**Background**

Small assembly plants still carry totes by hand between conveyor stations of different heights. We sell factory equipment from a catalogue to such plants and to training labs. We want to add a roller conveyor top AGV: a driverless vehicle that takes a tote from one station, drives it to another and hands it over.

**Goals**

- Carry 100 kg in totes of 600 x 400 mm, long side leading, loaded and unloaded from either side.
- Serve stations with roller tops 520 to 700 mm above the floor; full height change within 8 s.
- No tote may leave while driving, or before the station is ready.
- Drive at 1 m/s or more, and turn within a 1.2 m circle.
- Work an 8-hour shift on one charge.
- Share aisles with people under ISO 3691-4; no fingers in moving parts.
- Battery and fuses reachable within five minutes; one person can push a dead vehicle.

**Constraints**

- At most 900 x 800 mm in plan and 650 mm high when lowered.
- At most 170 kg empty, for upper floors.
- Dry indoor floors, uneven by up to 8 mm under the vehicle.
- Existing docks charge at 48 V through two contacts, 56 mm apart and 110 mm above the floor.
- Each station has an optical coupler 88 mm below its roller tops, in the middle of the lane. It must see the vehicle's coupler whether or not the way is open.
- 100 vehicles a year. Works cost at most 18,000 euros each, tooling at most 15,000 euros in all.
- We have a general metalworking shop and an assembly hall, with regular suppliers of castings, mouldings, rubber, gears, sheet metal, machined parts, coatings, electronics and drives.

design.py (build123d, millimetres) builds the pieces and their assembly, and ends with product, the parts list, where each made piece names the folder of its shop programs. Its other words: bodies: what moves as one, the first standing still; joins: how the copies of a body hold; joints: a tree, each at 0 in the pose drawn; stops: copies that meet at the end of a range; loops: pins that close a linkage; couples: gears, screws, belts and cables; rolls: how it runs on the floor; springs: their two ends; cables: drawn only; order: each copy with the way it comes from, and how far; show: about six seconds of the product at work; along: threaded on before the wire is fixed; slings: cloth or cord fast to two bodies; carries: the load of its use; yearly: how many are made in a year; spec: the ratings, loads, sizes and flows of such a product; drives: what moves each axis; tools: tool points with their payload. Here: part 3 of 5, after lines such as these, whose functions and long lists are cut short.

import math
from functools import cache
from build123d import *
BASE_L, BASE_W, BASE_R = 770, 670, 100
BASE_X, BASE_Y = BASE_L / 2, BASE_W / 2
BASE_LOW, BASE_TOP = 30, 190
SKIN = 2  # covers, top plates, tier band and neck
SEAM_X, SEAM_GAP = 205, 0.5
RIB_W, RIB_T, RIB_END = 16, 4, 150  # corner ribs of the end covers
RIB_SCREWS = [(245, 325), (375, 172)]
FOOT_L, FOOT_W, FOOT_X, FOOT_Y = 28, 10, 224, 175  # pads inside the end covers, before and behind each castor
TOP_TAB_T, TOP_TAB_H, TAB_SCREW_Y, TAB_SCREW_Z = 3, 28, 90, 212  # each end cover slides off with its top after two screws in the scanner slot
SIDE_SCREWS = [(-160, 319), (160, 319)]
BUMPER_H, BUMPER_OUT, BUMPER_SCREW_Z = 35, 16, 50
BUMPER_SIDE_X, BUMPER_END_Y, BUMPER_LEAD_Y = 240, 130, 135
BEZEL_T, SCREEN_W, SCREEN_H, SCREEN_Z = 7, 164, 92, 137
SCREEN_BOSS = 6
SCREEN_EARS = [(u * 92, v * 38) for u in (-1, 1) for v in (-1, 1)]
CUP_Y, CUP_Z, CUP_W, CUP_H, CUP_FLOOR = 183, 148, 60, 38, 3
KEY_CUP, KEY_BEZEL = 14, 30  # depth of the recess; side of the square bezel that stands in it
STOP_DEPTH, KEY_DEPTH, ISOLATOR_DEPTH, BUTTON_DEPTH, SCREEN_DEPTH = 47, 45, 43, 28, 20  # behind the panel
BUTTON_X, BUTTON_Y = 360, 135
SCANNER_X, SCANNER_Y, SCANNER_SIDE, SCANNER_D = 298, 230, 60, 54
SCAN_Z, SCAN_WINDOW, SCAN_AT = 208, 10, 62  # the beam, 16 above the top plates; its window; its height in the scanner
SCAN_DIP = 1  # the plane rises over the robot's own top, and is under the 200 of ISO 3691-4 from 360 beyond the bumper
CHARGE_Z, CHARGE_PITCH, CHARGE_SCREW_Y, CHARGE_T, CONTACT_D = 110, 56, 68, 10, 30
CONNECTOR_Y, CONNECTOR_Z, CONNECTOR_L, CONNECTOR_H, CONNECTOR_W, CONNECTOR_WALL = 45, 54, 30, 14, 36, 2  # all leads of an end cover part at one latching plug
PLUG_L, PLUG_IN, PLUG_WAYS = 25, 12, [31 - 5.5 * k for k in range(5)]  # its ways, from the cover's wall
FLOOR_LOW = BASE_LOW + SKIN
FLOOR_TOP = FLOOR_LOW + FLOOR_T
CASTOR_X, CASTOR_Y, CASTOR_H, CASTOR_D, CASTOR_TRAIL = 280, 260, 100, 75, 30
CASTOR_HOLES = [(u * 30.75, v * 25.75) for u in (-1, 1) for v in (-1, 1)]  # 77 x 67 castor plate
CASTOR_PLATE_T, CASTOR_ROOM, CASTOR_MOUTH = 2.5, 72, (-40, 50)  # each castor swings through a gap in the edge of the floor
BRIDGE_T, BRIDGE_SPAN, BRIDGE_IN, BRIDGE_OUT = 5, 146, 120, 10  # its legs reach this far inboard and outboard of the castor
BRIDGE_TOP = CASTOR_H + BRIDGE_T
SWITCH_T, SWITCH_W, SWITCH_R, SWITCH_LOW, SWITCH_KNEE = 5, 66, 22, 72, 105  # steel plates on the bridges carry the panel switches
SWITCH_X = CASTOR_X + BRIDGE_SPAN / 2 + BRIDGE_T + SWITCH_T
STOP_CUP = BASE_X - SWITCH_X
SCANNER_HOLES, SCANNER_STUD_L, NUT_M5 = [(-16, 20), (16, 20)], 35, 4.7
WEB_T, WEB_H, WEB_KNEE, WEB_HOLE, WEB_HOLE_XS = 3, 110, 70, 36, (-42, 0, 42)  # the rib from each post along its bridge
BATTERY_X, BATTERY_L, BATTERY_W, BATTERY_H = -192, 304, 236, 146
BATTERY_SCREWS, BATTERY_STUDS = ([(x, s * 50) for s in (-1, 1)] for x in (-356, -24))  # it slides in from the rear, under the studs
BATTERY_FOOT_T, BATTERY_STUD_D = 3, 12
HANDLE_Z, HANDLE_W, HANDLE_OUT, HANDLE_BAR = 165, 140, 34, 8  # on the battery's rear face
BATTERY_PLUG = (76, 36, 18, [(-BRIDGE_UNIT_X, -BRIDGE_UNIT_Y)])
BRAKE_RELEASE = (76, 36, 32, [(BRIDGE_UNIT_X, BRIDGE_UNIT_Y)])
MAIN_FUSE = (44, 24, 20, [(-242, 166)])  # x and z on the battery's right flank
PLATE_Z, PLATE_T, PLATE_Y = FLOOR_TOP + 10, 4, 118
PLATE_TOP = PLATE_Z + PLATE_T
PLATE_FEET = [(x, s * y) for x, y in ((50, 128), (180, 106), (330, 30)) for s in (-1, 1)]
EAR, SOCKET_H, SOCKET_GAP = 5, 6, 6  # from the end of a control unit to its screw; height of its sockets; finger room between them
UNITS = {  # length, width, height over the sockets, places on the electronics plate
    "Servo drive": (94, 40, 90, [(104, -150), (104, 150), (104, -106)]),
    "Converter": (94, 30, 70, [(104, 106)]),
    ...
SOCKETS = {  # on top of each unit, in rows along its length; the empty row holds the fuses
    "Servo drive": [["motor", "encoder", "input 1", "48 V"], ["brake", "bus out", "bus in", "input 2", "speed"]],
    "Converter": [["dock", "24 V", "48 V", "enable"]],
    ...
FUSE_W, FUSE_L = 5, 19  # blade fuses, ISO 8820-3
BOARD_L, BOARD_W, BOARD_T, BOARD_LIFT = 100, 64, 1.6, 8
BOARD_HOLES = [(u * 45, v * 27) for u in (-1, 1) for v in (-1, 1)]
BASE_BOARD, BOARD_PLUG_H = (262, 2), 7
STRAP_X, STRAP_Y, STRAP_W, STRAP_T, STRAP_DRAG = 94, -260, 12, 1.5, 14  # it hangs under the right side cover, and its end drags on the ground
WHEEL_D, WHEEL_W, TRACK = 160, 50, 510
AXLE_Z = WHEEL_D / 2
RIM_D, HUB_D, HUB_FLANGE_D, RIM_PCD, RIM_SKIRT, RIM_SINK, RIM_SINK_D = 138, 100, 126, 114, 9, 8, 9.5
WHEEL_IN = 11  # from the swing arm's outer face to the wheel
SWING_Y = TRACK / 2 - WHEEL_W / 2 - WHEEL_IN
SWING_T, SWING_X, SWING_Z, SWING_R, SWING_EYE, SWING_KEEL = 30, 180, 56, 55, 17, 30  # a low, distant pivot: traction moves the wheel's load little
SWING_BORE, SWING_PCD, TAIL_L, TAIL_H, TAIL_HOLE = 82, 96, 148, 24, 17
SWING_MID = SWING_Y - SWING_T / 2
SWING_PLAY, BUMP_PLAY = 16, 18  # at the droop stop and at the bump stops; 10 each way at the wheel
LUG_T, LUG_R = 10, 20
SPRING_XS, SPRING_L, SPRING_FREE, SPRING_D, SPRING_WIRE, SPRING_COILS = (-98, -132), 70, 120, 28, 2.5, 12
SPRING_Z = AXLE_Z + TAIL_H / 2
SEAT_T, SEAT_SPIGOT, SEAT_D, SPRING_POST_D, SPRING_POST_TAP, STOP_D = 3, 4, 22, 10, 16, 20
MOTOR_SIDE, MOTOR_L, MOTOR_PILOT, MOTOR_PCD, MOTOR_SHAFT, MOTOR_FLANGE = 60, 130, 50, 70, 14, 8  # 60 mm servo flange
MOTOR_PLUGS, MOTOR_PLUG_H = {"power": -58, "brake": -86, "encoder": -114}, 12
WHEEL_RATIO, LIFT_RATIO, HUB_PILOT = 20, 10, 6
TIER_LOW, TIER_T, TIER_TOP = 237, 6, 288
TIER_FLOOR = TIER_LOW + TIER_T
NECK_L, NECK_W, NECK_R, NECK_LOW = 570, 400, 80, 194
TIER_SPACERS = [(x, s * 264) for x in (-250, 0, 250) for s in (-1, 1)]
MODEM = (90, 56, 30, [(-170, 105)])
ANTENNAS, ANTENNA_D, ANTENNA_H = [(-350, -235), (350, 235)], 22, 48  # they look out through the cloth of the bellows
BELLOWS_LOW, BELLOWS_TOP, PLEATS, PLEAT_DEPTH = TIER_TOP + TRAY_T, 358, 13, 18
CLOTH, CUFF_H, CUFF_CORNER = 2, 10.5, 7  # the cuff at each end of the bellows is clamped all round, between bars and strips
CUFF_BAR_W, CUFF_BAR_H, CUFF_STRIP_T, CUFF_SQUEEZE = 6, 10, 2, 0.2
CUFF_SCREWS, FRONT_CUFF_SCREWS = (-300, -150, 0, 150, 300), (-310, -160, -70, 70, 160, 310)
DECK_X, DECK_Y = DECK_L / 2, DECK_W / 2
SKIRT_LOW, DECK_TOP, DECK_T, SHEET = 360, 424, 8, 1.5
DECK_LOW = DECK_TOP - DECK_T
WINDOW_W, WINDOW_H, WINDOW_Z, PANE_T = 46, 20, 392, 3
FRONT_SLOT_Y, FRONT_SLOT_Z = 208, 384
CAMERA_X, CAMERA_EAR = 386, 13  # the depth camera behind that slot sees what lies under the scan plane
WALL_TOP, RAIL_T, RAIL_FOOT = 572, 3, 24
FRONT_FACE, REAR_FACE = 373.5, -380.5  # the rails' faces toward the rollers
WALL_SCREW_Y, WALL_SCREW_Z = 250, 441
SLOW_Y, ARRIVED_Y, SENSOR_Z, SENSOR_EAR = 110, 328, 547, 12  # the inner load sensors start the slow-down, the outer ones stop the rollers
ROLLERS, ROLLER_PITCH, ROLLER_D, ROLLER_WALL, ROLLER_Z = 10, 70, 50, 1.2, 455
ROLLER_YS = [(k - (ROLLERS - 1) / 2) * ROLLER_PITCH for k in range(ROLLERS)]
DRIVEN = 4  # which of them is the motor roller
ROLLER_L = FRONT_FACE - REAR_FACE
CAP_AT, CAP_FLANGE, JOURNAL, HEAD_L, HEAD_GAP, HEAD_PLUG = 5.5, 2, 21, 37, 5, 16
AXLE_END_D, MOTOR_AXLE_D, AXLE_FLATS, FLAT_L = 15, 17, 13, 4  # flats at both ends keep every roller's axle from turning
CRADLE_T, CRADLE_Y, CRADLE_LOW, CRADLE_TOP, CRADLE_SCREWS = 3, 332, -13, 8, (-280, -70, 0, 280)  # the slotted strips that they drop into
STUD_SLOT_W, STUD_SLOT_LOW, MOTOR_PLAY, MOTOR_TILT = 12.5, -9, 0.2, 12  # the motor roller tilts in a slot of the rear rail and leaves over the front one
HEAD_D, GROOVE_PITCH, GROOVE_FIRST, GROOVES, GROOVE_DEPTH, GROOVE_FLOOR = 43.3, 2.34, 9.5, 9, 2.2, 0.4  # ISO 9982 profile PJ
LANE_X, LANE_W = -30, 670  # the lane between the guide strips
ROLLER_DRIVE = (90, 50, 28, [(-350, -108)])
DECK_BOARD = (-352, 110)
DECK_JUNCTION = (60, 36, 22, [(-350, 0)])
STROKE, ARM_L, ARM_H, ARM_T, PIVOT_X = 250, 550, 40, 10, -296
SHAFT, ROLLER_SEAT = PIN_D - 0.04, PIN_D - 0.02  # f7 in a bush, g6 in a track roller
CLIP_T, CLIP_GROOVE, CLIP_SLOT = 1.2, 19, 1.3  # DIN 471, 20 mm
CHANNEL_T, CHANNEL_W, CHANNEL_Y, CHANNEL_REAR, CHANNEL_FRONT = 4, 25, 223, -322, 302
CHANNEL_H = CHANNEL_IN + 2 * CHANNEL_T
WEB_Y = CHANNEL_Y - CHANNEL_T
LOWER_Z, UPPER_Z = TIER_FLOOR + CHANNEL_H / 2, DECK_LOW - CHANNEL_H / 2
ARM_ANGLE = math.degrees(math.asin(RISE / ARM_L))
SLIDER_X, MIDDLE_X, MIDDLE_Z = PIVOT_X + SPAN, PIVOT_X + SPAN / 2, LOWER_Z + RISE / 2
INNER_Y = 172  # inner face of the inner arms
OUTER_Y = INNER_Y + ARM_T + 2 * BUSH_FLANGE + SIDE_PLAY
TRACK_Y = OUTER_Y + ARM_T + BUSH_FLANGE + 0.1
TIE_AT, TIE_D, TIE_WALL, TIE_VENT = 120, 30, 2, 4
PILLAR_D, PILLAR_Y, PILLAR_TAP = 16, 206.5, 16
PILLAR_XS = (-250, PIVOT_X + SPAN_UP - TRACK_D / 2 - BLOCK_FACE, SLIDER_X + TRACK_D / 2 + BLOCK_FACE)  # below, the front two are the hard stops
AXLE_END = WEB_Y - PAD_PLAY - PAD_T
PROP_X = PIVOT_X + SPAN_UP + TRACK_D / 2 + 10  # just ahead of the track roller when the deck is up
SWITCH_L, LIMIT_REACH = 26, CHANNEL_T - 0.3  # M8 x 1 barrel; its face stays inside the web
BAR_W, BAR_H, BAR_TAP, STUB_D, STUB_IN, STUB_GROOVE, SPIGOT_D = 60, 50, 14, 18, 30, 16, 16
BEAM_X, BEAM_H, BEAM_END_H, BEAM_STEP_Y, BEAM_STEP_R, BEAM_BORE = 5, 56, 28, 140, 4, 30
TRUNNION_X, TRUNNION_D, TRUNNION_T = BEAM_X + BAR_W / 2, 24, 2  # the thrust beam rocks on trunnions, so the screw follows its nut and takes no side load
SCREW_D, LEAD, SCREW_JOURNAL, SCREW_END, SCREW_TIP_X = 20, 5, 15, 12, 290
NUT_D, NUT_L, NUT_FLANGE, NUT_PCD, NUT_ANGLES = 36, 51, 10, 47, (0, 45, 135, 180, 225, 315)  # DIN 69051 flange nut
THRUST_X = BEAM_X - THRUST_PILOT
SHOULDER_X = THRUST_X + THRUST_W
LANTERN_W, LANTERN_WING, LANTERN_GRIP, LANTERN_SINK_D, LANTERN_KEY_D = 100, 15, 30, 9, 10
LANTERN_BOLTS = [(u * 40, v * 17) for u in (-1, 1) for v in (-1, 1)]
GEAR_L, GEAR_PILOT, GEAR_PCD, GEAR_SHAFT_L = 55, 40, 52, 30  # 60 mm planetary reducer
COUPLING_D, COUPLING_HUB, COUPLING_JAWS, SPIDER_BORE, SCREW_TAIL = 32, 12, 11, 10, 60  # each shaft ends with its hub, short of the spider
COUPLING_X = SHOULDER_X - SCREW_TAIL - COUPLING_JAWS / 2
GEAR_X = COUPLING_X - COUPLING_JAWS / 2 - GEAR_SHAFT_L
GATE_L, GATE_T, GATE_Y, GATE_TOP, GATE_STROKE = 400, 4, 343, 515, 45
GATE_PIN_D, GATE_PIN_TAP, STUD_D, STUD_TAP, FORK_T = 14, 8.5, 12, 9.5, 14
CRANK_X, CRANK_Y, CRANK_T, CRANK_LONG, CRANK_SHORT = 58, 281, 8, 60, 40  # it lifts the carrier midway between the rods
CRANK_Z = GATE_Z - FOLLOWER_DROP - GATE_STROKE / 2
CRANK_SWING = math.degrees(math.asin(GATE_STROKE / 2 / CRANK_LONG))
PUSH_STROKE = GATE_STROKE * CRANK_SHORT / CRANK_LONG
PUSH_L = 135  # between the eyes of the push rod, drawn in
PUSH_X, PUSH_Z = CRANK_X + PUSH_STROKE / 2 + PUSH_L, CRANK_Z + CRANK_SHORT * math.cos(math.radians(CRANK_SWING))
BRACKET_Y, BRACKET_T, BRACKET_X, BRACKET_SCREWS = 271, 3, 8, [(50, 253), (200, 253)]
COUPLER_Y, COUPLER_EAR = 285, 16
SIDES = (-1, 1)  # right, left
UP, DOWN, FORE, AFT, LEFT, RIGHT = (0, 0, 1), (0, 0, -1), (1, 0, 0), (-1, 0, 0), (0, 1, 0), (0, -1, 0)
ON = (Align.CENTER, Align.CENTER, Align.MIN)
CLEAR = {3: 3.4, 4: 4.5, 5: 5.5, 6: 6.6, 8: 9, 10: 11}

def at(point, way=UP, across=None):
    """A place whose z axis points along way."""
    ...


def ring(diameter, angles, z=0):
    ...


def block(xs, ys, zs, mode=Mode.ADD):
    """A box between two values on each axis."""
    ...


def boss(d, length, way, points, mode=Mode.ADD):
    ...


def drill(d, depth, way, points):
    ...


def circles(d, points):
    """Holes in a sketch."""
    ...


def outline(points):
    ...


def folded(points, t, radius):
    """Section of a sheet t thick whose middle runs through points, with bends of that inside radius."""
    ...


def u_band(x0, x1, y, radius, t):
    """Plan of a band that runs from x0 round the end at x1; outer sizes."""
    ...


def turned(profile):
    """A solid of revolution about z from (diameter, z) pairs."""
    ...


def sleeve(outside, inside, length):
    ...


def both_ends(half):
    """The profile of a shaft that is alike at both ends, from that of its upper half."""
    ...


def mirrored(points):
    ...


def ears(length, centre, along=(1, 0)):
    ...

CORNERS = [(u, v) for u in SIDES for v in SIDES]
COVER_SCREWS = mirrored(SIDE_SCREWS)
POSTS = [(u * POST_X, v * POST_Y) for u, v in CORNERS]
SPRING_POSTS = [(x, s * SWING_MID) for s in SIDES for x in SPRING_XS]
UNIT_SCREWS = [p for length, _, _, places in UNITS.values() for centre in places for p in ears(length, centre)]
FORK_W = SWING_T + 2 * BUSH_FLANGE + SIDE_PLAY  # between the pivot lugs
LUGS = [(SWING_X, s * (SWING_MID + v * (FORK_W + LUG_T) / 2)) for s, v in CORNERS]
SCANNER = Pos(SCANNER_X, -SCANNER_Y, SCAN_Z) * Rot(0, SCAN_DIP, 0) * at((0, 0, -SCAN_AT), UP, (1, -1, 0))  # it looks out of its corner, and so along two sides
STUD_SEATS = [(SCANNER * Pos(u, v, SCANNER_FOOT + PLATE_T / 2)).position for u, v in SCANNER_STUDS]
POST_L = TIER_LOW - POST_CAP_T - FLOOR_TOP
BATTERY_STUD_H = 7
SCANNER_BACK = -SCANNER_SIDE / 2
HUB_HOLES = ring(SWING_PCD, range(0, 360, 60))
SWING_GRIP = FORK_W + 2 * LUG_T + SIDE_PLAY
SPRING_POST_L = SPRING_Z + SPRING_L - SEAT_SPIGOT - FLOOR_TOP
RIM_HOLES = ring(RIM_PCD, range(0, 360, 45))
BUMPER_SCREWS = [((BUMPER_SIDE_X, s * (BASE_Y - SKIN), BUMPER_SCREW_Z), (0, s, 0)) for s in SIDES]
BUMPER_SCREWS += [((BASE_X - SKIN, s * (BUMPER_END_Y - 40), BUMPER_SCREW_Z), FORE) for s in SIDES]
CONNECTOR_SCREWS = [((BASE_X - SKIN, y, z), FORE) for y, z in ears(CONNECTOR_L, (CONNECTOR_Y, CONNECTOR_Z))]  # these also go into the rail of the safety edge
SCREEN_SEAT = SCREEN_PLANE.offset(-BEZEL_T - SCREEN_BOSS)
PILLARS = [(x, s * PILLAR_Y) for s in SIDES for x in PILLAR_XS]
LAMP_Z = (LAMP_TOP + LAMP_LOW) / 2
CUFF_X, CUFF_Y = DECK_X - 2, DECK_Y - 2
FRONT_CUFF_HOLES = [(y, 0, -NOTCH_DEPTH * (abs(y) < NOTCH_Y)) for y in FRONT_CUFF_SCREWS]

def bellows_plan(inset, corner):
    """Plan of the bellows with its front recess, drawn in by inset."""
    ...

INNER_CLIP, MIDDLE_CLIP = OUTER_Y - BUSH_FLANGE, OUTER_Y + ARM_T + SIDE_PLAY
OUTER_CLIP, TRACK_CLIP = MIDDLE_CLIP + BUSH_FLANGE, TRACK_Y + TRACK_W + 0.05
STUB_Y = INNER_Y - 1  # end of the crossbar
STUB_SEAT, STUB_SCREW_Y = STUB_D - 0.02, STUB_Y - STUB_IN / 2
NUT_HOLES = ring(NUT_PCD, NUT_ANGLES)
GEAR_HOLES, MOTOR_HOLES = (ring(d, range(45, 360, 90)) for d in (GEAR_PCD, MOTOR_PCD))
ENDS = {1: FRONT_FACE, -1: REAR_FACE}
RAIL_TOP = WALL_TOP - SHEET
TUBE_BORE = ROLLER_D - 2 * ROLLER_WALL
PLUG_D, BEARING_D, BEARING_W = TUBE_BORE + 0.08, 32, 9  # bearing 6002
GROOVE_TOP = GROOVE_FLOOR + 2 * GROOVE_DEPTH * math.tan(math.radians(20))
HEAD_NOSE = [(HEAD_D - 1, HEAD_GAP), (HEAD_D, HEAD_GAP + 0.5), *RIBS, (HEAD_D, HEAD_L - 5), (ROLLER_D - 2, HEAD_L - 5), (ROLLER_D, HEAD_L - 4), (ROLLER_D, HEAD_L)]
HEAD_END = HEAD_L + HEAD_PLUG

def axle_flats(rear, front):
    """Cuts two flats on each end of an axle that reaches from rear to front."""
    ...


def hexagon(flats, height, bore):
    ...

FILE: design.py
# ================================================================ bought units
def make_castor_plate():
    with BuildPart() as plate:
        with BuildSketch():
            RectangleRounded(77, 67, 6)
            circles(8.4, CASTOR_HOLES)
        extrude(amount=-CASTOR_PLATE_T)
        add(turned([(0, -16), (14, -16), (14, -14.1), (10, -14.1), (10, -6.9), (46, -6.9), (38, -CASTOR_PLATE_T), (0, -CASTOR_PLATE_T)]))  # race and king pin
    return plate.part


CASTOR_AXLE = (-CASTOR_TRAIL, 0, CASTOR_D / 2 - CASTOR_H)


def make_castor_fork():
    x, _, z = CASTOR_AXLE
    with BuildPart() as fork:
        with BuildSketch(Plane.XZ) as side:
            add(outline([(25, -11.5), (-25, -11.5), (x - 12, z - 9), (x + 7, z - 9), (25, -20)]))
            fillet(side.vertices().group_by(Axis.Y)[0], 8)
        extrude(amount=16.5, both=True)
        block((-50, 30), (-14, 14), (-CASTOR_H, -14), Mode.SUBTRACT)
        boss(50, 4.5, UP, [(0, 0, -11.5)])
        drill(10.2, 8, UP, [(0, 0, -14)])
        boss(8, 36, LEFT, [(x, -18, z)])  # riveted axle
    return fork.part


def make_castor_wheel():
    r = CASTOR_D
    return turned(both_ends([(r, 9.5), (r - 6, 12.5), (56, 12.5), (50, 7), (18, 7), (18, 13.8), (8.2, 13.8)]))


def make_servo_motor():  # flange on z = 0, shaft toward +z, plugs toward +y
    half = MOTOR_SIDE / 2
    with BuildPart() as motor:
        with BuildSketch():
            RectangleRounded(MOTOR_SIDE, MOTOR_SIDE, 6)
            circles(CLEAR[5], MOTOR_HOLES)
        extrude(amount=-MOTOR_FLANGE)
        with BuildSketch(Plane.XY.offset(-MOTOR_FLANGE)):  # stator, brake and encoder, fluted for the screws
            Rectangle(MOTOR_SIDE, MOTOR_SIDE)
            circles(17, ring(MOTOR_PCD + 4, range(45, 360, 90)))
        extrude(amount=MOTOR_FLANGE - MOTOR_L)
        boss(MOTOR_PILOT - 0.04, 3, UP, [(0, 0, 0)])
        for z in MOTOR_PLUGS.values():
            block((-10, 10), (half, half + MOTOR_PLUG_H), (z - 10, z + 10))
        drill(MOTOR_SHAFT + 0.1, 63, DOWN, [(0, 0, 3)])
        drill(30.2, 30.2, DOWN, [(0, 0, -19.9)])
    return motor.part


def make_servo_shaft():
    with BuildPart() as shaft:
        add(turned([(0, -59), (MOTOR_SHAFT, -59), (MOTOR_SHAFT, -50), (30, -50), (30, -20), (MOTOR_SHAFT, -20), (MOTOR_SHAFT, 30), (0, 30)]))
        block((-2.5, 2.5), (0, 9), (8, 28))  # key, DIN 6885 5 x 5
    return shaft.part


def motor_seat():
    """Cuts the pilot recess and the tapped holes for a servo motor whose flange is on z = 0."""
    drill(MOTOR_PILOT, 3.5, UP, [(0, 0, 0)])
    drill(5, 10, UP, MOTOR_HOLES)


def reducer_input(length):
    with BuildPart() as hub:
        boss(24, length - 5, UP, [(0, 0, 5)])
        drill(MOTOR_SHAFT, 26, UP, [(0, 0, 5)])
        block((-2.5, 2.5), (0, 9.2), (5, 31), Mode.SUBTRACT)
    return hub.part


HUB_FACE = HUB_PILOT + WHEEL_IN  # from the motor's flange to the wheel
HUB_L = HUB_FACE + WHEEL_W


def make_hub_case():  # z = 0 is the seat of the motor
    with BuildPart() as case:
        add(turned([(24.2, 0), (SWING_BORE - 1, 0), (SWING_BORE - 0.04, 0.5), (SWING_BORE - 0.04, HUB_PILOT), (2 * SWING_R, HUB_PILOT), (2 * SWING_R, HUB_FACE - 1),
                    (70, HUB_FACE - 1), (70, 30), (80, 30), (80, HUB_L - 10), (24.2, HUB_L - 10)]))
        motor_seat()
        drill(6, WHEEL_IN, UP, [(x, y, HUB_PILOT) for x, y, _ in HUB_HOLES])
    return case.part

def make_hub_output():
    with BuildPart() as hub:
        add(turned([(70.1, HUB_FACE), (HUB_FLANGE_D, HUB_FACE), (HUB_FLANGE_D, HUB_FACE + RIM_SKIRT), (HUB_D - 0.04, HUB_FACE + RIM_SKIRT), (HUB_D - 0.04, HUB_L - 1),
                    (HUB_D - 2, HUB_L), (0, HUB_L), (0, HUB_L - 9.9), (80.1, HUB_L - 9.9), (80.1, 29.9), (70.1, 29.9)]))
        drill(5, RIM_SKIRT, UP, [(x, y, HUB_FACE) for x, y, _ in RIM_HOLES])
    return hub.part


def make_gear_case():  # z = 0 is the seat of the motor
    with BuildPart() as case:
        with BuildSketch():
            RectangleRounded(MOTOR_SIDE, MOTOR_SIDE, 6)
        extrude(amount=18)
        boss(MOTOR_SIDE, GEAR_L, UP, [(0, 0, 0)])
        boss(GEAR_PILOT - 0.04, 3, UP, [(0, 0, GEAR_L)])
        motor_seat()
        drill(24.2, GEAR_L - 5, UP, [(0, 0, 0)])
        drill(MOTOR_SHAFT + 0.1, GEAR_L + 3, UP, [(0, 0, 0)])
        drill(5, 12, DOWN, [(x, y, GEAR_L) for x, y, _ in GEAR_HOLES])
    return case.part


def make_gear_output():
    with BuildPart() as shaft:
        add(turned([(0, GEAR_L - 17), (24, GEAR_L - 17), (24, GEAR_L - 5.1), (MOTOR_SHAFT, GEAR_L - 5.1), (MOTOR_SHAFT, GEAR_L + GEAR_SHAFT_L), (0, GEAR_L + GEAR_SHAFT_L)]))
        block((-2.5, 2.5), (0, 9), (GEAR_L + 12, GEAR_L + 28))  # key
    return shaft.part


def make_coupling():  # z = 0 is the middle of the spider
    jaws, end = COUPLING_JAWS / 2, COUPLING_JAWS / 2 + COUPLING_HUB
    with BuildPart() as coupling:
        add(turned(both_ends([(COUPLING_D - 2, jaws), (COUPLING_D, jaws), (COUPLING_D, end), (SPIDER_BORE, end)])))
        drill(MOTOR_SHAFT, COUPLING_HUB + 1, UP, [(0, 0, -end)])  # the spider stays 1 from each shaft's end
        drill(SCREW_END, COUPLING_HUB + 1, DOWN, [(0, 0, end)])
        block((-2.5, 2.5), (0, 9.2), (-end, -jaws), Mode.SUBTRACT)
        block((-2, 2), (0, 7.7), (jaws, end), Mode.SUBTRACT)
    return coupling.part


SCREW_L = SCREW_TIP_X - SHOULDER_X


def make_ball_screw():  # z = 0 is the shoulder on the thrust bearing
    with BuildPart() as screw:
        add(turned([(0, -SCREW_TAIL), (SCREW_END, -SCREW_TAIL), (SCREW_END, -40), (SCREW_JOURNAL, -40), (SCREW_JOURNAL, 0), (SCREW_D, 0), (SCREW_D, SCREW_L - 1.5), (17, SCREW_L), (0, SCREW_L)]))
        block((-2, 2), (0, 7.4), (-58, -46))  # key
    return screw.part


def make_ball_nut():  # the flange stands on z = 0
    with BuildPart() as nut:
        with BuildSketch():
            Circle(29)
            Rectangle(58, 44, mode=Mode.INTERSECT)
            circles(CLEAR[6], NUT_HOLES)
        extrude(amount=NUT_FLANGE)
        boss(NUT_D - 0.04, NUT_L - NUT_FLANGE, DOWN, [(0, 0, 0)])
        drill(SCREW_D, NUT_L, DOWN, [(0, 0, NUT_FLANGE)])
    return nut.part


MOTOR_AXLE_OUT, MOTOR_AXLE_L = 10, ROLLER_L - MOTOR_PLAY


def make_motor_roller_axle():  # with the motor and gearing that it carries; z runs forward from the rear rail
    with BuildPart() as axle:
        add(turned([(0, -MOTOR_AXLE_OUT), (12, -MOTOR_AXLE_OUT), (12, 0), (MOTOR_AXLE_D, 0), (MOTOR_AXLE_D, 20.1), (44, 20.1), (44, 299.9),
                    (MOTOR_AXLE_D, 299.9), (MOTOR_AXLE_D, MOTOR_AXLE_L), (0, MOTOR_AXLE_L)]))
        axle_flats(0, MOTOR_AXLE_L)
        drill(8, 18, DOWN, [(0, 0, MOTOR_AXLE_L)])
        boss(8, 5.5, DOWN, [(0, 0, -MOTOR_AXLE_OUT)])  # angled outlet of the lead
    return axle.part


def make_motor_roller_tube():
    nose = [(d, ROLLER_L - z) for d, z in reversed(HEAD_NOSE)]
    return turned([(17.1, CAP_AT), (ROLLER_D - 2, CAP_AT), (ROLLER_D, CAP_AT + 1), *nose, (17.1, ROLLER_L - HEAD_GAP), (17.1, ROLLER_L - HEAD_END), (TUBE_BORE, ROLLER_L - HEAD_END),
                   (TUBE_BORE, 310), (17.1, 310), (17.1, 300), (TUBE_BORE, 300), (TUBE_BORE, 20), (17.1, 20)])


def make_roller_belt():  # three ribs, round pulleys on the z axis and one pitch along x
    r, flank = HEAD_D / 2, math.tan(math.radians(20))
    rib = [(r, -GROOVE_TOP / 2), (r - 1.7, 1.7 * flank - GROOVE_TOP / 2), (r - 1.7, GROOVE_TOP / 2 - 1.7 * flank), (r, GROOVE_TOP / 2)]
    ribs = [(a, b + k * GROOVE_PITCH) for k in (-1, 0, 1) for a, b in rib]
    with BuildPart() as belt:
        with BuildLine() as path:
            CenterArc((0, 0), r, 90, 180)
            Line((0, -r), (ROLLER_PITCH, -r))
            CenterArc((ROLLER_PITCH, 0), r, 270, 180)
            Line((ROLLER_PITCH, r), (0, r))
        with BuildSketch(Plane.YZ):
            add(outline([(r + 1.5, ribs[0][1]), *ribs, (r + 1.5, ribs[-1][1])]))
        sweep(path=path.wire())
    return belt.part


def make_push_rod_case():  # the rear eye is on the z axis, the rod points to -x
    with BuildPart() as case:
        with BuildSketch():
            SlotCenterPoint((-8, 0), (0, 0), 16)
            circles(8, [(0, 0)])
        extrude(amount=CRANK_T / 2, both=True)
        with BuildSketch(Plane.YZ.offset(-12)):
            RectangleRounded(26, 24, 6)
        extrude(amount=-50)
        boss(20, PUSH_L - 34, AFT, [(-12, 0, 0)])
        drill(12.1, 58, FORE, [(22 - PUSH_L, 0, 0)])
    return case.part


def make_push_rod():  # the fork's eye is on the z axis
    with BuildPart() as rod:
        block((-6, 16), (-6, 6), (-FORK_T / 2, FORK_T / 2))
        boss(12, 63, FORE, [(16, 0, 0)])
        block((-6, 12), (-6, 6), (-CRANK_T / 2 - 0.4, CRANK_T / 2 + 0.4), Mode.SUBTRACT)
        drill(5, FORK_T, UP, [(0, 0, -FORK_T / 2)])
    return rod.part


CUFF_ZS = (BELLOWS_LOW + CUFF_BAR_H / 2, BELLOWS_TOP - CUFF_BAR_H / 2)
SIDE_CUFFS = [at((0, s * (CUFF_Y - CLOTH), z), (0, s, 0)) for z in CUFF_ZS for s in SIDES]
REAR_CUFFS, FRONT_CUFFS = ([at((e * (CUFF_X - CLOTH), 0, z), (e, 0, 0)) for z in CUFF_ZS] for e in SIDES)
CUFF_HOLES = sorted([bar * Pos(x, 0, 0) for bar in SIDE_CUFFS + REAR_CUFFS for x in CUFF_SCREWS] + [bar * Pos(p) for bar in FRONT_CUFFS for p in FRONT_CUFF_HOLES],
                    key=lambda hole: round(hole.position.Z))


def make_bellows():
    """Pleated cloth with a stiff cuff at each end."""
    height = BELLOWS_TOP - BELLOWS_LOW
    folds = [(CUFF_H + (height - 2 * CUFF_H) * k / (2 * PLEATS), PLEAT_DEPTH * (k % 2)) for k in range(2 * PLEATS + 1)]
    with BuildPart() as bellows:
        for cloth, mode in ((0, Mode.ADD), (CLOTH, Mode.SUBTRACT)):
            for z, inset in [(0, 0), *folds, (height, 0)]:
                with BuildSketch(Plane.XY.offset(z)):
                    add(bellows_plan(inset + cloth, CUFF_CORNER - inset / 4))
            loft(ruled=True, mode=mode)
        with Locations(*[Pos(0, 0, -BELLOWS_LOW) * hole for hole in CUFF_HOLES]):
            Cylinder(CLEAR[3] / 2, CLOTH, align=ON, mode=Mode.SUBTRACT)
    return bellows.part


def make_safety_edge():
    """Rubber switching edge on its rail, bent round an end cover."""
    with BuildPart() as edge:
        with BuildLine() as path:
            FilletPolyline((SEAM_X, -BASE_Y), (BASE_X, -BASE_Y), (BASE_X, BASE_Y), (SEAM_X, BASE_Y), radius=BASE_R)
        with BuildSketch(Plane.YZ.offset(SEAM_X)) as section:
            with Locations((-BASE_Y, BASE_LOW)):
                Rectangle(BUMPER_OUT, BUMPER_H, align=(Align.MAX, Align.MIN))
            fillet(section.vertices().group_by(Axis.X)[0], 13)
        sweep(path=path.wire())
        for point, way in BUMPER_SCREWS + CONNECTOR_SCREWS:
            drill(4, SKIN + 8, way, [point])
        drill(13, 2, FORE, [(BASE_X, BUMPER_LEAD_Y, BUMPER_SCREW_Z)])  # the lead leaves here
    return edge.part


def make_screen():  # z = 0 lies on the bosses of the bezel
    with BuildPart() as screen:
        block((-SCREEN_W / 2 + 2, SCREEN_W / 2 - 2), (-SCREEN_H / 2 + 2, SCREEN_H / 2 - 2), (0, SCREEN_BOSS + 3))
        block((-98, 98), (-51, 51), (-2, 0))
        block((-85, 85), (-48, 48), (-SCREEN_DEPTH, 0))
        drill(3.2, 2, DOWN, [(x, y, 0) for x, y in SCREEN_EARS])
    return screen.part


def make_screen_glass():
    with BuildPart() as glass:
        block((-SCREEN_W / 2 + 4, SCREEN_W / 2 - 4), (-SCREEN_H / 2 + 4, SCREEN_H / 2 - 4), (SCREEN_BOSS + 3, SCREEN_BOSS + 4))
    return glass.part


BARREL_L = 16  # of the 22 mm switches, behind the panel's face


def make_stop_body():  # with its yellow guard collar
    with BuildPart() as body:
        with BuildSketch():
            SlotOverall(CUP_W - 3, CUP_H - 2)
        extrude(amount=STOP_CUP - 3)
        drill(31, STOP_CUP, UP, [(0, 0, 9)])
        drill(18, 9, UP, [(0, 0, 2)])
        boss(22, BARREL_L, DOWN, [(0, 0, 0)])
    return body.part


def make_stop_head():
    return turned([(0, 6), (17.9, 6), (17.9, 16), (28, 16), (30, 17.5), (30, 29), (27, 33), (17, 34.6), (0, 35)])


def make_key_switch():  # with its key drawn
    with BuildPart() as switch:
        with BuildSketch():
            RectangleRounded(KEY_BEZEL, KEY_BEZEL, 2)
        extrude(amount=15)
        add(turned([(0, -BARREL_L), (22, -BARREL_L), (22, 17), (19.4, 17), (19.4, 15.5), (18.6, 15.5), (18.6, 18.5), (0, 18.5)]))
        block((-1, 1), (-4, 4), (12, 18.5), Mode.SUBTRACT)
    return switch.part


def contact_block(depth):
    """Two contacts on the carrier that clips onto a switch's barrel."""
    with BuildPart() as contacts:
        block((-15, 15), (-17, 17), (-20, -12))
        drill(22, BARREL_L, DOWN, [(0, 0, 0)])
        for s in SIDES:
            block((s * 0.5, s * 10.5), (-19, 19), (-depth, -20))
    return contacts.part


def make_isolator():  # fitted from behind the panel
    return turned([(0, -ISOLATOR_DEPTH), (44, -ISOLATOR_DEPTH), (44, -SWITCH_T), (22, -SWITCH_T), (22, 8), (12, 8), (12, -10), (0, -10)])


def make_isolator_handle():
    with BuildPart() as handle:
        boss(12, 24, UP, [(0, 0, -10)])
        with BuildSketch(Plane.XY.offset(14)):
            SlotOverall(KEY_BEZEL, 12)
        extrude(amount=14)
    return handle.part


def make_ring_terminal():  # the wire leaves along +x
    with BuildPart() as terminal:
        add(sleeve(15, 8.4, 1))
        block((6, 14), (-2.4, 2.4), (0, 1))
        boss(6.7, 13.5, FORE, [(13.7, 0, 2.8)])
    return terminal.part


# The two halves of a cover's connector have their origin on the cover's wall; the plug is drawn off along +x.
PLUG_YS, PLUG_ZS = [s * (CONNECTOR_H / 2 - CONNECTOR_WALL) for s in SIDES], (5, CONNECTOR_W - CONNECTOR_WALL)
LATCH_XS, LATCH_ZS = (CONNECTOR_L / 2 - 8, CONNECTOR_L / 2 - 4), (15, 25)


def make_cover_socket():
    with BuildPart() as shell:
        Box(CONNECTOR_L, CONNECTOR_H, CONNECTOR_W, align=ON)
        with BuildSketch():
            RectangleRounded(CONNECTOR_L + 4 * EAR, CONNECTOR_H, 3)
            circles(CLEAR[4], ears(CONNECTOR_L, (0, 0)))
        extrude(amount=2)
        block((CONNECTOR_L / 2 - PLUG_IN, CONNECTOR_L / 2), PLUG_YS, PLUG_ZS, Mode.SUBTRACT)
        block(LATCH_XS, (0, CONNECTOR_H / 2), LATCH_ZS, Mode.SUBTRACT)
    return shell.part


def make_cover_plug():
    with BuildPart() as plug:
        block((CONNECTOR_L / 2 - PLUG_IN, CONNECTOR_L / 2 + PLUG_L), PLUG_YS, PLUG_ZS)
        with BuildSketch(Plane.XY.offset(LATCH_ZS[0])):  # barb
            add(outline([(LATCH_XS[0], PLUG_YS[1]), (LATCH_XS[1], PLUG_YS[1]), (LATCH_XS[1], PLUG_YS[1] + 0.5)]))
        extrude(amount=LATCH_ZS[1] - LATCH_ZS[0])
    return plug.part


def make_push_button():
    return turned([(0, -BUTTON_DEPTH), (14, -BUTTON_DEPTH), (14, -14), (16, -14), (16, 0), (18, 0), (18, 1.2), (16.4, 2), (13, 2), (13, 1.5), (12, 1.5), (12, 2.3), (0, 2.3)])


def make_sounder():
    with BuildPart() as sounder:
        add(turned([(0, -BUTTON_DEPTH), (14, -BUTTON_DEPTH), (14, -14), (16, -14), (16, 0), (19, 0), (19, 1.2), (17.4, 2), (0, 2)]))
        drill(2, 3, DOWN, ring(8, range(0, 360, 60), 2))
    return sounder.part


def make_antenna():
    return turned([(0, -10), (16, -10), (16, 0), (ANTENNA_D, 0), (ANTENNA_D, 8), (ANTENNA_D - 4, ANTENNA_H - 2), (ANTENNA_D - 8, ANTENNA_H), (0, ANTENNA_H)])


def make_static_strap():  # origin under the floor plate, on its screw
    x, top, ground = -7, -STRAP_T / 2, STRAP_T / 2 - FLOOR_LOW
    with BuildPart() as strap:
        with BuildSketch(Plane.XZ):
            add(folded([(6, top), (x, top), (x, ground), (x - STRAP_DRAG, ground)], STRAP_T, 1))
        extrude(amount=STRAP_W / 2, both=True)
        drill(CLEAR[4], STRAP_T, DOWN, [(0, 0, 0)])
    return strap.part


def make_scanner():  # it looks along +x and 135 degrees to each side
    body, d, low, top = 42, SCANNER_D, SCAN_AT - SCAN_WINDOW / 2, SCAN_AT + SCAN_WINDOW / 2
    with BuildPart() as scanner:
        with BuildSketch():
            RectangleRounded(SCANNER_SIDE, SCANNER_SIDE, 5)
        extrude(amount=body)
        add(turned([(0, body), (d, body), (d, low - 1), (d - 5, low), (d - 3, top), (d, top + 1), (d, 85), (0, 86)]))
        drill(4, 8, FORE, [(SCANNER_BACK, y, z) for y, z in SCANNER_HOLES])
    return scanner.part


FUSE_SCREWS = [(x - BATTERY_X, -BATTERY_W / 2, z - FLOOR_TOP) for x, z in ears(MAIN_FUSE[0], MAIN_FUSE[3][0])]


def make_battery():
    with BuildPart() as battery:
        with BuildSketch():
            RectangleRounded(BATTERY_L, BATTERY_W, 6)
        extrude(amount=BATTERY_H)
        with BuildSketch():  # feet: forks in front, eyes behind
            with Locations(*[(0, y) for _, y in BATTERY_SCREWS]):
                RectangleRounded(BATTERY_L + 48, 36, 4)
            circles(CLEAR[6], [(x - BATTERY_X, y) for x, y in BATTERY_SCREWS])
            with Locations(*[(x - BATTERY_X + 10, y) for x, y in BATTERY_STUDS]):
                SlotCenterToCenter(22, BATTERY_STUD_D + 1, mode=Mode.SUBTRACT)
        extrude(amount=BATTERY_FOOT_T)
        for s in SIDES:  # grips
            block((s * 100 - 15, s * 100 + 15), (-50, 50), (BATTERY_H - 15, BATTERY_H), Mode.SUBTRACT)
        with BuildSketch(Plane.XY.offset(HANDLE_Z - FLOOR_TOP)):  # handle to draw it by
            add(u_band(-BATTERY_L / 2 + 1, -BATTERY_L / 2 - HANDLE_OUT + HANDLE_BAR, HANDLE_W / 2, 2 * HANDLE_BAR, HANDLE_BAR))
        extrude(amount=HANDLE_BAR / 2, both=True)
        drill(4, 8, LEFT, FUSE_SCREWS)
    return battery.part


CASES = UNITS | {"Battery plug": BATTERY_PLUG, "Main fuse": MAIN_FUSE, "Brake release": BRAKE_RELEASE, "Modem": MODEM, "Roller drive": ROLLER_DRIVE, "Deck junction": DECK_JUNCTION}


def socket_spots(name):
    """The middles of a unit's sockets, evenly spread over its top."""
    (length, width, height, _), rows = CASES[name], SOCKETS[name]
    return {use: (length * ((k + 0.5) / len(row) - 0.5), width * ((n + 0.5) / len(rows) - 0.5), height) for n, row in enumerate(rows) for k, use in enumerate(row)}


def control_unit(name, fins=0, fuses=0):
    """A cased unit with two screw ears, and keyed sockets on its top."""
    (length, width, height, _), rows, spots = CASES[name], SOCKETS[name], socket_spots(name)
    with BuildPart() as unit:
        Box(length, width, height - SOCKET_H, align=ON)
        with BuildSketch():
            RectangleRounded(length + 4 * EAR, min(width, 20), 3)
            circles(CLEAR[4], ears(length, (0, 0)))
        extrude(amount=2)
        for k in range(fins):
            block((-length / 2, length / 2), (-width / 2, 3 - width / 2), (8 + 9 * k, 13 + 9 * k), Mode.SUBTRACT)
        with BuildSketch(Plane.XY.offset(height)):
            for n, row in enumerate(rows):
                if not row:
                    with Locations((0, width * ((n + 0.5) / len(rows) - 0.5))), GridLocations(length / fuses, 0, fuses, 1):
                        Rectangle(FUSE_W, FUSE_L)
                for use in row:
                    side = min(16, width / len(rows) - SOCKET_GAP, length / len(row) - SOCKET_GAP)
                    with Locations(spots[use][:2]):
                        Rectangle(side, side)
                        Rectangle(side / 2 + 1.5, 2, align=(Align.MIN, Align.CENTER))  # key
        extrude(amount=-SOCKET_H)
    return unit.part


def make_depth_camera():  # hangs from z = 0 and looks along +x
    face, middle = DECK_X - SHEET - SEAM_GAP - CAMERA_X, FRONT_SLOT_Z - DECK_LOW
    with BuildPart() as camera:
        block((face - 30, face), (-20, 20), (middle - 21, 0))
        drill(12, 1, AFT, [(face, 0, middle + s * 9) for s in SIDES])  # lamp and lens
        drill(4, 8, DOWN, [(0, s * CAMERA_EAR, 0) for s in SIDES])
    return camera.part


def make_load_sensor():  # hangs from z = 0 and looks along +x
    drop = RAIL_TOP - RAIL_T - SENSOR_Z
    with BuildPart() as sensor:
        block((-5, 5), (-18, 18), (-drop - 9, 0))
        boss(8, 6.5, FORE, [(0, s * 7, -drop) for s in SIDES])
        drill(3, 7, DOWN, [(0, s * SENSOR_EAR, 0) for s in SIDES])
    return sensor.part


def make_station_coupler():  # hangs from z = 0 and looks along -y
    with BuildPart() as coupler:
        block((-23, 23), (-12, 12), (WINDOW_Z - 8 - DECK_LOW, 0))
        boss(12, 14, RIGHT, [(s * 10, 0, WINDOW_Z - DECK_LOW) for s in SIDES])
        drill(4, 8, DOWN, [(s * COUPLER_EAR, 0, 0) for s in SIDES])
    return coupler.part


def inductive_switch(reach):  # M8, with its lock nut on z = 0 and its face that far behind
    with BuildPart() as switch:
        add(hexagon(13, 3, 8))
        boss(8, SWITCH_L, UP, [(0, 0, -reach)])
    return switch.part


# ================================================================ where the copies stand
def lifted(points, z, way=UP):
    return [at((p[0], p[1], z), way) for p in points]


def across(x, y, z):
    """One place on each side, pointing outward; inward if y is negative."""
    return [at((x, s * abs(y), z), (0, s if y > 0 else -s, 0)) for s in SIDES]


def on(frames, *spots):
    """The same spots in each of several frames; a spot is a point, or a point and a way."""
    return [frame * (at(*spot) if len(spot) == 2 else at(spot)) for frame in frames for spot in spots]


def along_screw(x, way=FORE):
    return [at((x, 0, LOWER_Z), way)]


HOME, TURNED = Location(), Rot(0, 0, 180)
BOTH_ENDS = [HOME, TURNED]
CASTORS = [at((u * CASTOR_X, v * CASTOR_Y, CASTOR_H)) for u, v in CORNERS]
SCANNERS = [end * SCANNER for end in BOTH_ENDS]
STUDS = on(BOTH_ENDS, *map(tuple, STUD_SEATS))
STUD_GRIP = PLATE_T / 2 + 5 * math.tan(math.radians(SCAN_DIP))  # from the middle of the leaning bracket to each nut
DRIVES = [at((0, s * (SWING_Y - HUB_PILOT), AXLE_Z), (0, s, 0), (-s, 0, 0)) for s in SIDES]
MOTORS = DRIVES + along_screw(GEAR_X - GEAR_L)
SWING_PINS = across(SWING_X, -(SWING_MID + FORK_W / 2 + LUG_T), SWING_Z)
RIB_FRAMES = [at((0, 0, 0), (0, 0, u * v), (u, 0, 0)) for u, v in CORNERS]
STOP_SEATS = [at((e * SWITCH_X, CUP_Y, CUP_Z), (e, 0, 0), (0, e, 0)) for e in ENDS]  # front and rear, on the left
KEY_SEAT, ISOLATOR_SEAT = (at((e * SWITCH_X, -CUP_Y, CUP_Z), (e, 0, 0), (0, e, 0)) for e in ENDS)  # on the right
TOP_TABS = on(BOTH_ENDS, ((NECK_L / 2, 0, TAB_SCREW_Z), FORE))
TOP_KEYS = lifted(mirrored([(BUTTON_X, BUTTON_Y)]) + [(-BUTTON_X, BUTTON_Y), (-BUTTON_X, -BUTTON_Y)], BASE_TOP + SKIN)  # start, reset; brake release and sounder
FUSE_SEAT = at((MAIN_FUSE[3][0][0], -BATTERY_W / 2, MAIN_FUSE[3][0][1]), RIGHT)
SCREEN = SCREEN_SEAT.location
CHARGE = at((SKIN - BASE_X, 0, CHARGE_Z), AFT)
CONNECTORS = [end * at((BASE_X - SKIN, CONNECTOR_Y, CONNECTOR_Z), AFT, RIGHT) for end in BOTH_ENDS]
BOARDS = [at((*BASE_BOARD, PLATE_TOP + BOARD_LIFT)), at((*DECK_BOARD, DECK_LOW - BOARD_LIFT), DOWN, LEFT)]
LAMPS = [at((0, 0, LAMP_Z), (0, 0, s)) for s in SIDES]
SLOPE = math.cos(math.radians(ARM_ANGLE)), math.sin(math.radians(ARM_ANGLE))
TOP_ROLLER, LOW_ROLLER = (SLIDER_X, UPPER_Z), (SLIDER_X, LOWER_Z)
LOW_PIVOT, TOP_PIVOT, MIDDLE = (PIVOT_X, LOWER_Z), (PIVOT_X, UPPER_Z), (MIDDLE_X, MIDDLE_Z)
ROCKER = (TRUNNION_X, LOWER_Z)
IDLER_YS = [y for k, y in enumerate(ROLLER_YS) if k != DRIVEN]
IDLERS, MOTOR_ROLLER = [at((REAR_FACE, y, ROLLER_Z), FORE) for y in IDLER_YS], at((REAR_FACE, ROLLER_YS[DRIVEN], ROLLER_Z), FORE)
IDLER_BEARINGS = on(IDLERS, (0, 0, JOURNAL - BEARING_W), (0, 0, ROLLER_L - JOURNAL))
CRADLES = [at((x, 0, ROLLER_Z), FORE) for x in (FRONT_FACE - CRADLE_T, REAR_FACE)]
GUIDES = [at((LANE_X + e * LANE_W / 2, 0, 0), UP, (e, 0, 0)) for e in ENDS]
GATES = [at((LANE_X, 0, 0), UP, (-s, 0, 0)) for s in SIDES]
RAISED = (1, -1)  # the right gate is up, the left one down
SLIDES = [gate * Pos(0, 0, (up - 1) * GATE_STROKE / 2) for gate, up in zip(GATES, RAISED)]
CRANKS = [gate * at((CRANK_X, -CRANK_Y, CRANK_Z), RIGHT) * Rot(0, 0, -up * CRANK_SWING) for gate, up in zip(GATES, RAISED)]
FORKS = [gate * at((CRANK_X + up * PUSH_STROKE / 2, -CRANK_Y - CRANK_T / 2, PUSH_Z), RIGHT) for gate, up in zip(GATES, RAISED)]
GATE_PINS = on(GATES, ((CRANK_X, -BRACKET_Y, CRANK_Z), RIGHT), ((PUSH_X, -BRACKET_Y, PUSH_Z), RIGHT))
WALL_POINTS = {e: [(s * WALL_SCREW_Y, WALL_SCREW_Z) for s in SIDES] for e in ENDS}


def eyes(y, *pivots):
    return [place for x, z in pivots for place in across(x, y, z)]


def channels(z):
    return [at((0, s * CHANNEL_Y, z), (0, 0, s)) for s in SIDES]


PLACES = {
    # chassis
    "Floor plate": lifted([(0, 0)], FLOOR_LOW),
    "Castor bridge": [at((u * CASTOR_X, v * CASTOR_Y, CASTOR_H), UP, (v, 0, 0)) for u, v in CORNERS],
    "Chassis rib": [at((u * CASTOR_X, v * (CASTOR_Y - BRIDGE_IN - WEB_T / 2), FLOOR_TOP), (0, -u, 0), (u, 0, 0)) for u, v in CORNERS],
    "Switch plate": [*STOP_SEATS, KEY_SEAT, ISOLATOR_SEAT],
    "Pivot lug": [at((x, y + LUG_T / 2, SWING_Z), RIGHT) for x, y in LUGS],
    "Castor plate": CASTORS,
    "Castor fork": CASTORS,
    "Castor wheel": on(CASTORS, (CASTOR_AXLE, LEFT)),
    "Castor screw": on(CASTORS, *[((x, y, -CASTOR_PLATE_T), DOWN) for x, y in CASTOR_HOLES]),
    "Castor nut": on(CASTORS, *[(x, y, BRIDGE_T) for x, y in CASTOR_HOLES]),
    "Post": lifted(POSTS, FLOOR_TOP),
    "Post cap": lifted(POSTS, FLOOR_TOP + POST_L),
    "Post screw": lifted(POSTS, TIER_FLOOR),
    "Static strap": lifted([(STRAP_X, STRAP_Y)], FLOOR_LOW),
    "Strap screw": lifted([(STRAP_X, STRAP_Y)], FLOOR_LOW - STRAP_T, DOWN),
    # drive units
    "Swing arm": [at((0, s * SWING_MID - SWING_T / 2, AXLE_Z), RIGHT) for s in SIDES],
    "Swing bush": [p for pair in zip(across(SWING_X, SWING_Y, SWING_Z), across(SWING_X, SWING_T - SWING_Y, SWING_Z)) for p in pair],
    "Swing pin": SWING_PINS,
    "Swing pin screw": lifted(mirrored([(SWING_X, SWING_MID + (FORK_W + LUG_T) / 2)]), SWING_Z + SHAFT / 2 + 12),
    "Swing circlip": [pin * at((0, 0, SWING_GRIP + 0.05), UP, (s, 0, 0)) for pin, s in zip(SWING_PINS, SIDES)],
    "Hub reducer case": DRIVES,
    "Hub reducer input": DRIVES,
    "Hub reducer output": DRIVES,
    "Hub screw": on(DRIVES, *[((x, y, HUB_PILOT - SWING_T), DOWN) for x, y, _ in HUB_HOLES]),
    "Servo motor": MOTORS,
    "Servo shaft": MOTORS,
    "Motor screw": on(MOTORS, *[((x, y, -MOTOR_FLANGE), DOWN) for x, y, _ in MOTOR_HOLES]),
    "Wheel rim": on(DRIVES, (0, 0, HUB_FACE)),
    "Wheel tread": on(DRIVES, (0, 0, HUB_FACE)),
    "Rim screw": on(DRIVES, *[(x, y, HUB_L - RIM_SINK) for x, y, _ in RIM_HOLES]),
    "Spring post": lifted(SPRING_POSTS, FLOOR_TOP + SPRING_POST_L / 2),
    "Spring post screw": lifted(SPRING_POSTS, FLOOR_LOW, DOWN),
    "Droop stop": lifted(SPRING_POSTS[::2], FLOOR_TOP),

    "Bump stop": lifted(SPRING_POSTS, SPRING_Z + BUMP_PLAY),
    "Wheel spring": lifted(SPRING_POSTS, SPRING_Z),
    "Spring seat": lifted(SPRING_POSTS, SPRING_Z + SPRING_L, DOWN),
    "Spring seat screw": lifted(SPRING_POSTS, SPRING_Z + SPRING_L + SEAT_T),
    # electrics
    "Battery": lifted([(BATTERY_X, 0)], FLOOR_TOP),
    "Battery screw": lifted(BATTERY_SCREWS, FLOOR_TOP + BATTERY_FOOT_T),
    "Battery stud": lifted(BATTERY_STUDS, FLOOR_TOP + BATTERY_STUD_H, DOWN),
    "Battery stud screw": lifted(BATTERY_STUDS, FLOOR_TOP + BATTERY_STUD_H),
    "Battery plug": lifted(BATTERY_PLUG[3], BRIDGE_TOP),
    "Main fuse": [FUSE_SEAT],
    "Main fuse screw": on([FUSE_SEAT], *[(x, y, 2) for x, y in ears(MAIN_FUSE[0], (0, 0))]),
    "Brake release": lifted(BRAKE_RELEASE[3], BRIDGE_TOP),
    "Plate standoff": lifted(PLATE_FEET, FLOOR_TOP),
    "Electronics plate": lifted([(0, 0)], PLATE_Z),
    "Plate screw": lifted(PLATE_FEET, PLATE_TOP),
    **{name: lifted(unit[3], PLATE_TOP) for name, unit in UNITS.items()},
    "Unit screw": lifted(UNIT_SCREWS, PLATE_TOP + 2) + lifted([p for unit in (BATTERY_PLUG, BRAKE_RELEASE) for p in ears(unit[0], unit[3][0])], BRIDGE_TOP + 2),
    "IO board": BOARDS,
    "Board standoff": on(BOARDS, *[(x, y, -BOARD_LIFT) for x, y in BOARD_HOLES]),
    "Board screw": on(BOARDS, *[(x, y, BOARD_T) for x, y in BOARD_HOLES]),
    "Scanner bracket": SCANNERS,
    "Scanner foot screw": lifted([tuple(stud.position) for stud in STUDS], CASTOR_H + 0.5 + SCANNER_STUD_L),
    "Levelling nut": lifted([tuple(stud.position) for stud in STUDS], BRIDGE_TOP) + on(STUDS, (0, 0, -STUD_GRIP - NUT_M5)) + on(STUDS, (0, 0, STUD_GRIP)),
    "Laser scanner": SCANNERS,
    "Scanner screw": on(SCANNERS, *[((SCANNER_BACK - PLATE_T, y, z), AFT) for y, z in SCANNER_HOLES]),
    # covers
    "Side cover": [TURNED, HOME],
    "Clinch nut": lifted(sorted(mirrored(SIDE_SCREWS), key=lambda p: p[1]), BASE_TOP - SKIN, DOWN),
    "Front cover": [HOME],
    "Rear cover": [TURNED],
    "Cover rib": [Pos(0, 0, BASE_TOP - RIB_T / 2) * frame for frame in RIB_FRAMES[::-1]],
    "Cover foot": [end * at((x, s * y, FLOOR_TOP), UP, along) for end in BOTH_ENDS for s in SIDES
                   for x, y, along in ((FOOT_X, BASE_Y - SKIN - FOOT_W / 2, FORE), (BASE_X - SKIN - FOOT_W / 2, FOOT_Y, LEFT))],
    "Cover screw": lifted(COVER_SCREWS, BASE_LOW, DOWN),
    "Safety edge": BOTH_ENDS,
    "Edge screw": on(BOTH_ENDS, *[(p, tuple(-v for v in way)) for p, way in BUMPER_SCREWS]),
    "Grommet": on(BOTH_ENDS, ((BASE_X - SKIN, BUMPER_LEAD_Y, BUMPER_SCREW_Z), FORE)),
    "Cover socket": CONNECTORS,
    "Cover plug": CONNECTORS,
    "Socket screw": on(CONNECTORS, *[(x, y, 2) for x, y in ears(CONNECTOR_L, (0, 0))]),
    "Screen bezel": [HOME],
    "Touch screen": [SCREEN],
    "Screen glass": [SCREEN],
    "Screen screw": on([SCREEN], *[((x, y, -2), DOWN) for x, y in SCREEN_EARS]),
    "Stop cup": [at((e * (SWITCH_X + 1), CUP_Y, CUP_Z), (0, 0, e), (e, 0, 0)) for e in ENDS],
    "Key cup": [at((e * (BASE_X - KEY_CUP), -CUP_Y, CUP_Z), (0, 0, -e), (e, 0, 0)) for e in ENDS],
    "Stop button": STOP_SEATS,
    "Stop button head": STOP_SEATS,
    "Stop contacts": STOP_SEATS,
    "Key switch": [KEY_SEAT],
    "Key contacts": [KEY_SEAT],
    "Isolator": [ISOLATOR_SEAT],
    "Isolator handle": [ISOLATOR_SEAT],
    "Switch nut": on([*STOP_SEATS, KEY_SEAT], ((0, 0, -SWITCH_T), DOWN)) + [ISOLATOR_SEAT],
    "Charge block": [CHARGE],
    "Charge contact": on([CHARGE], *[((s * CHARGE_PITCH / 2, 0, 0), DOWN) for s in SIDES]),
    "Contact nut": on([CHARGE], *[((s * CHARGE_PITCH / 2, 0, -CHARGE_T), DOWN) for s in SIDES]),
    "Charge terminal": [CHARGE * at((s * CHARGE_PITCH / 2, 0, -CHARGE_T - 6.8), DOWN, way) for s, way in zip(SIDES, (AFT, (-1, -1, 0)))],
    "Terminal nut": on([CHARGE], *[((s * CHARGE_PITCH / 2, 0, -CHARGE_T - 7.8), DOWN) for s in SIDES]),
    "Charge block screw": on([CHARGE], *[(s * CHARGE_SCREW_Y, 0, SKIN) for s in SIDES]),
    "Middle top": lifted([(0, 0)], BASE_TOP),
    "Front top": lifted([(0, 0)], BASE_TOP),
    "Rear top": [Pos(0, 0, BASE_TOP) * TURNED],
    "Top screw": lifted(COVER_SCREWS, BASE_TOP + SKIN),
    "Rib screw": on(BOTH_ENDS, *[(x, y, BASE_TOP + SKIN) for x, y in mirrored(RIB_SCREWS)]),
    "Top tab": TOP_TABS,
    "Tab screw": on(TOP_TABS, *[(s * TAB_SCREW_Y, 0, TOP_TAB_T) for s in SIDES]),
    "Push button": TOP_KEYS[:3],
    "Sounder": TOP_KEYS[3:],
    "Button nut": on(TOP_KEYS, ((0, 0, -SKIN), DOWN)),
    # lamp tier
    "Tier floor": lifted([(0, 0)], TIER_LOW),
    "Front band": [HOME],
    "Rear band": [TURNED],
    "Neck half": BOTH_ENDS,
    "Neck nut": on(TOP_TABS, *[((s * TAB_SCREW_Y, 0, -SKIN), DOWN) for s in SIDES]),
    "Lamp lens": LAMPS,
    "Light strip": LAMPS,
    "Modem": lifted(MODEM[3], TIER_FLOOR),
    "Modem screw": lifted(ears(MODEM[0], MODEM[3][0]), TIER_FLOOR + 2),
    "Tier standoff": lifted(TIER_SPACERS, TIER_FLOOR),
    "Bellows tray": lifted([(0, 0)], TIER_TOP),
    "Tray screw": lifted(TIER_SPACERS, BELLOWS_LOW),
    "Bellows": lifted([(0, 0)], BELLOWS_LOW),
    "Bellows bar": SIDE_CUFFS,
    "Rear cuff bar": REAR_CUFFS,
    "Front cuff bar": FRONT_CUFFS,
    "Side cuff strip": on(SIDE_CUFFS, (0, 0, CLOTH - CUFF_SQUEEZE)),
    "Rear cuff strip": on(REAR_CUFFS, (0, 0, CLOTH - CUFF_SQUEEZE)),
    "Front cuff strip": on(FRONT_CUFFS, (0, 0, CLOTH - CUFF_SQUEEZE)),
    "Bellows screw": on(CUFF_HOLES, (0, 0, CLOTH - CUFF_SQUEEZE + CUFF_STRIP_T)),
    "Antenna": lifted(ANTENNAS, BELLOWS_LOW),
    "Antenna nut": lifted(ANTENNAS, TIER_TOP, DOWN),
    # scissor lift
    "Lift channel": channels(LOWER_Z) + channels(UPPER_Z),
    "Lower pillar": lifted(mirrored([(PILLAR_XS[0], PILLAR_Y)]), LOWER_Z),
    "Stop block": [at((x, s * PILLAR_Y, LOWER_Z), LEFT, way) for s in SIDES for x, way in zip(PILLAR_XS[1:], (AFT, FORE))],
    "Service prop": across(PROP_X, CHANNEL_Y, LOWER_Z),
    "Prop screw": across(PROP_X, BASE_Y - SKIN - 12.2, LOWER_Z),
    "Lift washer": lifted(PILLARS, TIER_FLOOR + CHANNEL_H),
    "Lift screw": lifted(PILLARS, TIER_FLOOR + CHANNEL_H + 3),
    "Upper pillar": lifted(PILLARS, UPPER_Z),
    "Pillar screw": lifted(PILLARS, DECK_LOW - CHANNEL_H, DOWN),
    "Outer arm": [at((MIDDLE_X, s * OUTER_Y, MIDDLE_Z), (0, s, 0), (SLOPE[0], 0, SLOPE[1])) for s in SIDES],
    "Inner arm": [at((MIDDLE_X, s * INNER_Y, MIDDLE_Z), (0, s, 0), (SLOPE[0], 0, -SLOPE[1])) for s in SIDES],
    "Tie tube": [at((MIDDLE_X + TIE_AT * SLOPE[0], 0, MIDDLE_Z - TIE_AT * SLOPE[1]), LEFT)],
    "Torque tube": [at((MIDDLE_X - TIE_AT * SLOPE[0], 0, MIDDLE_Z + TIE_AT * SLOPE[1]), LEFT, (SLOPE[0], 0, -SLOPE[1]))],
    "Scissor brace": [Pos(MIDDLE_X, 0, MIDDLE_Z) * Rot(0, ARM_ANGLE, 0) * Pos(0, 0, TIE_D / 2)],
    "Inner bush": eyes(INNER_Y + ARM_T, LOW_ROLLER, MIDDLE, TOP_PIVOT),
    "Outer bush": eyes(OUTER_Y + ARM_T, LOW_PIVOT) + eyes(-OUTER_Y, MIDDLE),
    "Roller shim": eyes(OUTER_Y + ARM_T, TOP_ROLLER),
    "Lower axle": [at((PIVOT_X, 0, LOWER_Z), LEFT)],
    "Upper axle": [at((PIVOT_X, 0, UPPER_Z), LEFT)],
    "Middle axle": [at((MIDDLE_X, 0, MIDDLE_Z), LEFT)],
    "Track axle": [at((SLIDER_X, 0, UPPER_Z), LEFT)],
    "Stub axle": eyes(STUB_Y, LOW_ROLLER),
    "Stub screw": lifted([(SLIDER_X, s * STUB_SCREW_Y) for s in SIDES], LOWER_Z + STUB_GROOVE / 2 + 16),
    "Track roller": eyes(TRACK_Y, LOW_ROLLER, TOP_ROLLER),
    "Axle pad": eyes(AXLE_END, LOW_ROLLER, TOP_ROLLER),
    "Switch flag": eyes(TRACK_CLIP + 0.05 + CLIP_T, LOW_ROLLER),
    "Axle circlip": eyes(TRACK_CLIP + 0.05, LOW_ROLLER, TOP_ROLLER) + eyes(MIDDLE_CLIP + 0.05, MIDDLE) + eyes(OUTER_CLIP + 0.05, LOW_PIVOT) + eyes(INNER_CLIP + 0.05, TOP_PIVOT),
    "Axle washer": eyes(CHANNEL_Y, LOW_PIVOT, TOP_PIVOT),
    "Axle screw": eyes(CHANNEL_Y + 2, LOW_PIVOT, TOP_PIVOT),
    "Crossbar": along_screw(SLIDER_X),
    "Ball nut": along_screw(SLIDER_X + BAR_W / 2),
    "Ball nut screw": on(along_screw(SLIDER_X + BAR_W / 2 + NUT_FLANGE), *NUT_HOLES),
    "Ball screw": along_screw(SHOULDER_X),
    "Thrust beam": along_screw(BEAM_X),
    "Trunnion": eyes(WEB_Y, ROCKER),
    "Trunnion washer": eyes(CHANNEL_Y, ROCKER),
    "Thrust beam screw": eyes(CHANNEL_Y + 2, ROCKER),
    "Thrust bearing inner": along_screw(THRUST_X),
    "Thrust bearing outer": along_screw(THRUST_X),
    "Bearing nut": along_screw(THRUST_X, AFT),
    "Coupling": along_screw(COUPLING_X),
    "Lantern": along_screw(BEAM_X),
    "Lantern screw": on(along_screw(BEAM_X - LANTERN_WING), *[((x, y, 0), DOWN) for x, y in LANTERN_BOLTS]),
    "Lift reducer case": MOTORS[2:],
    "Lift reducer input": MOTORS[2:],
    "Lift reducer output": MOTORS[2:],
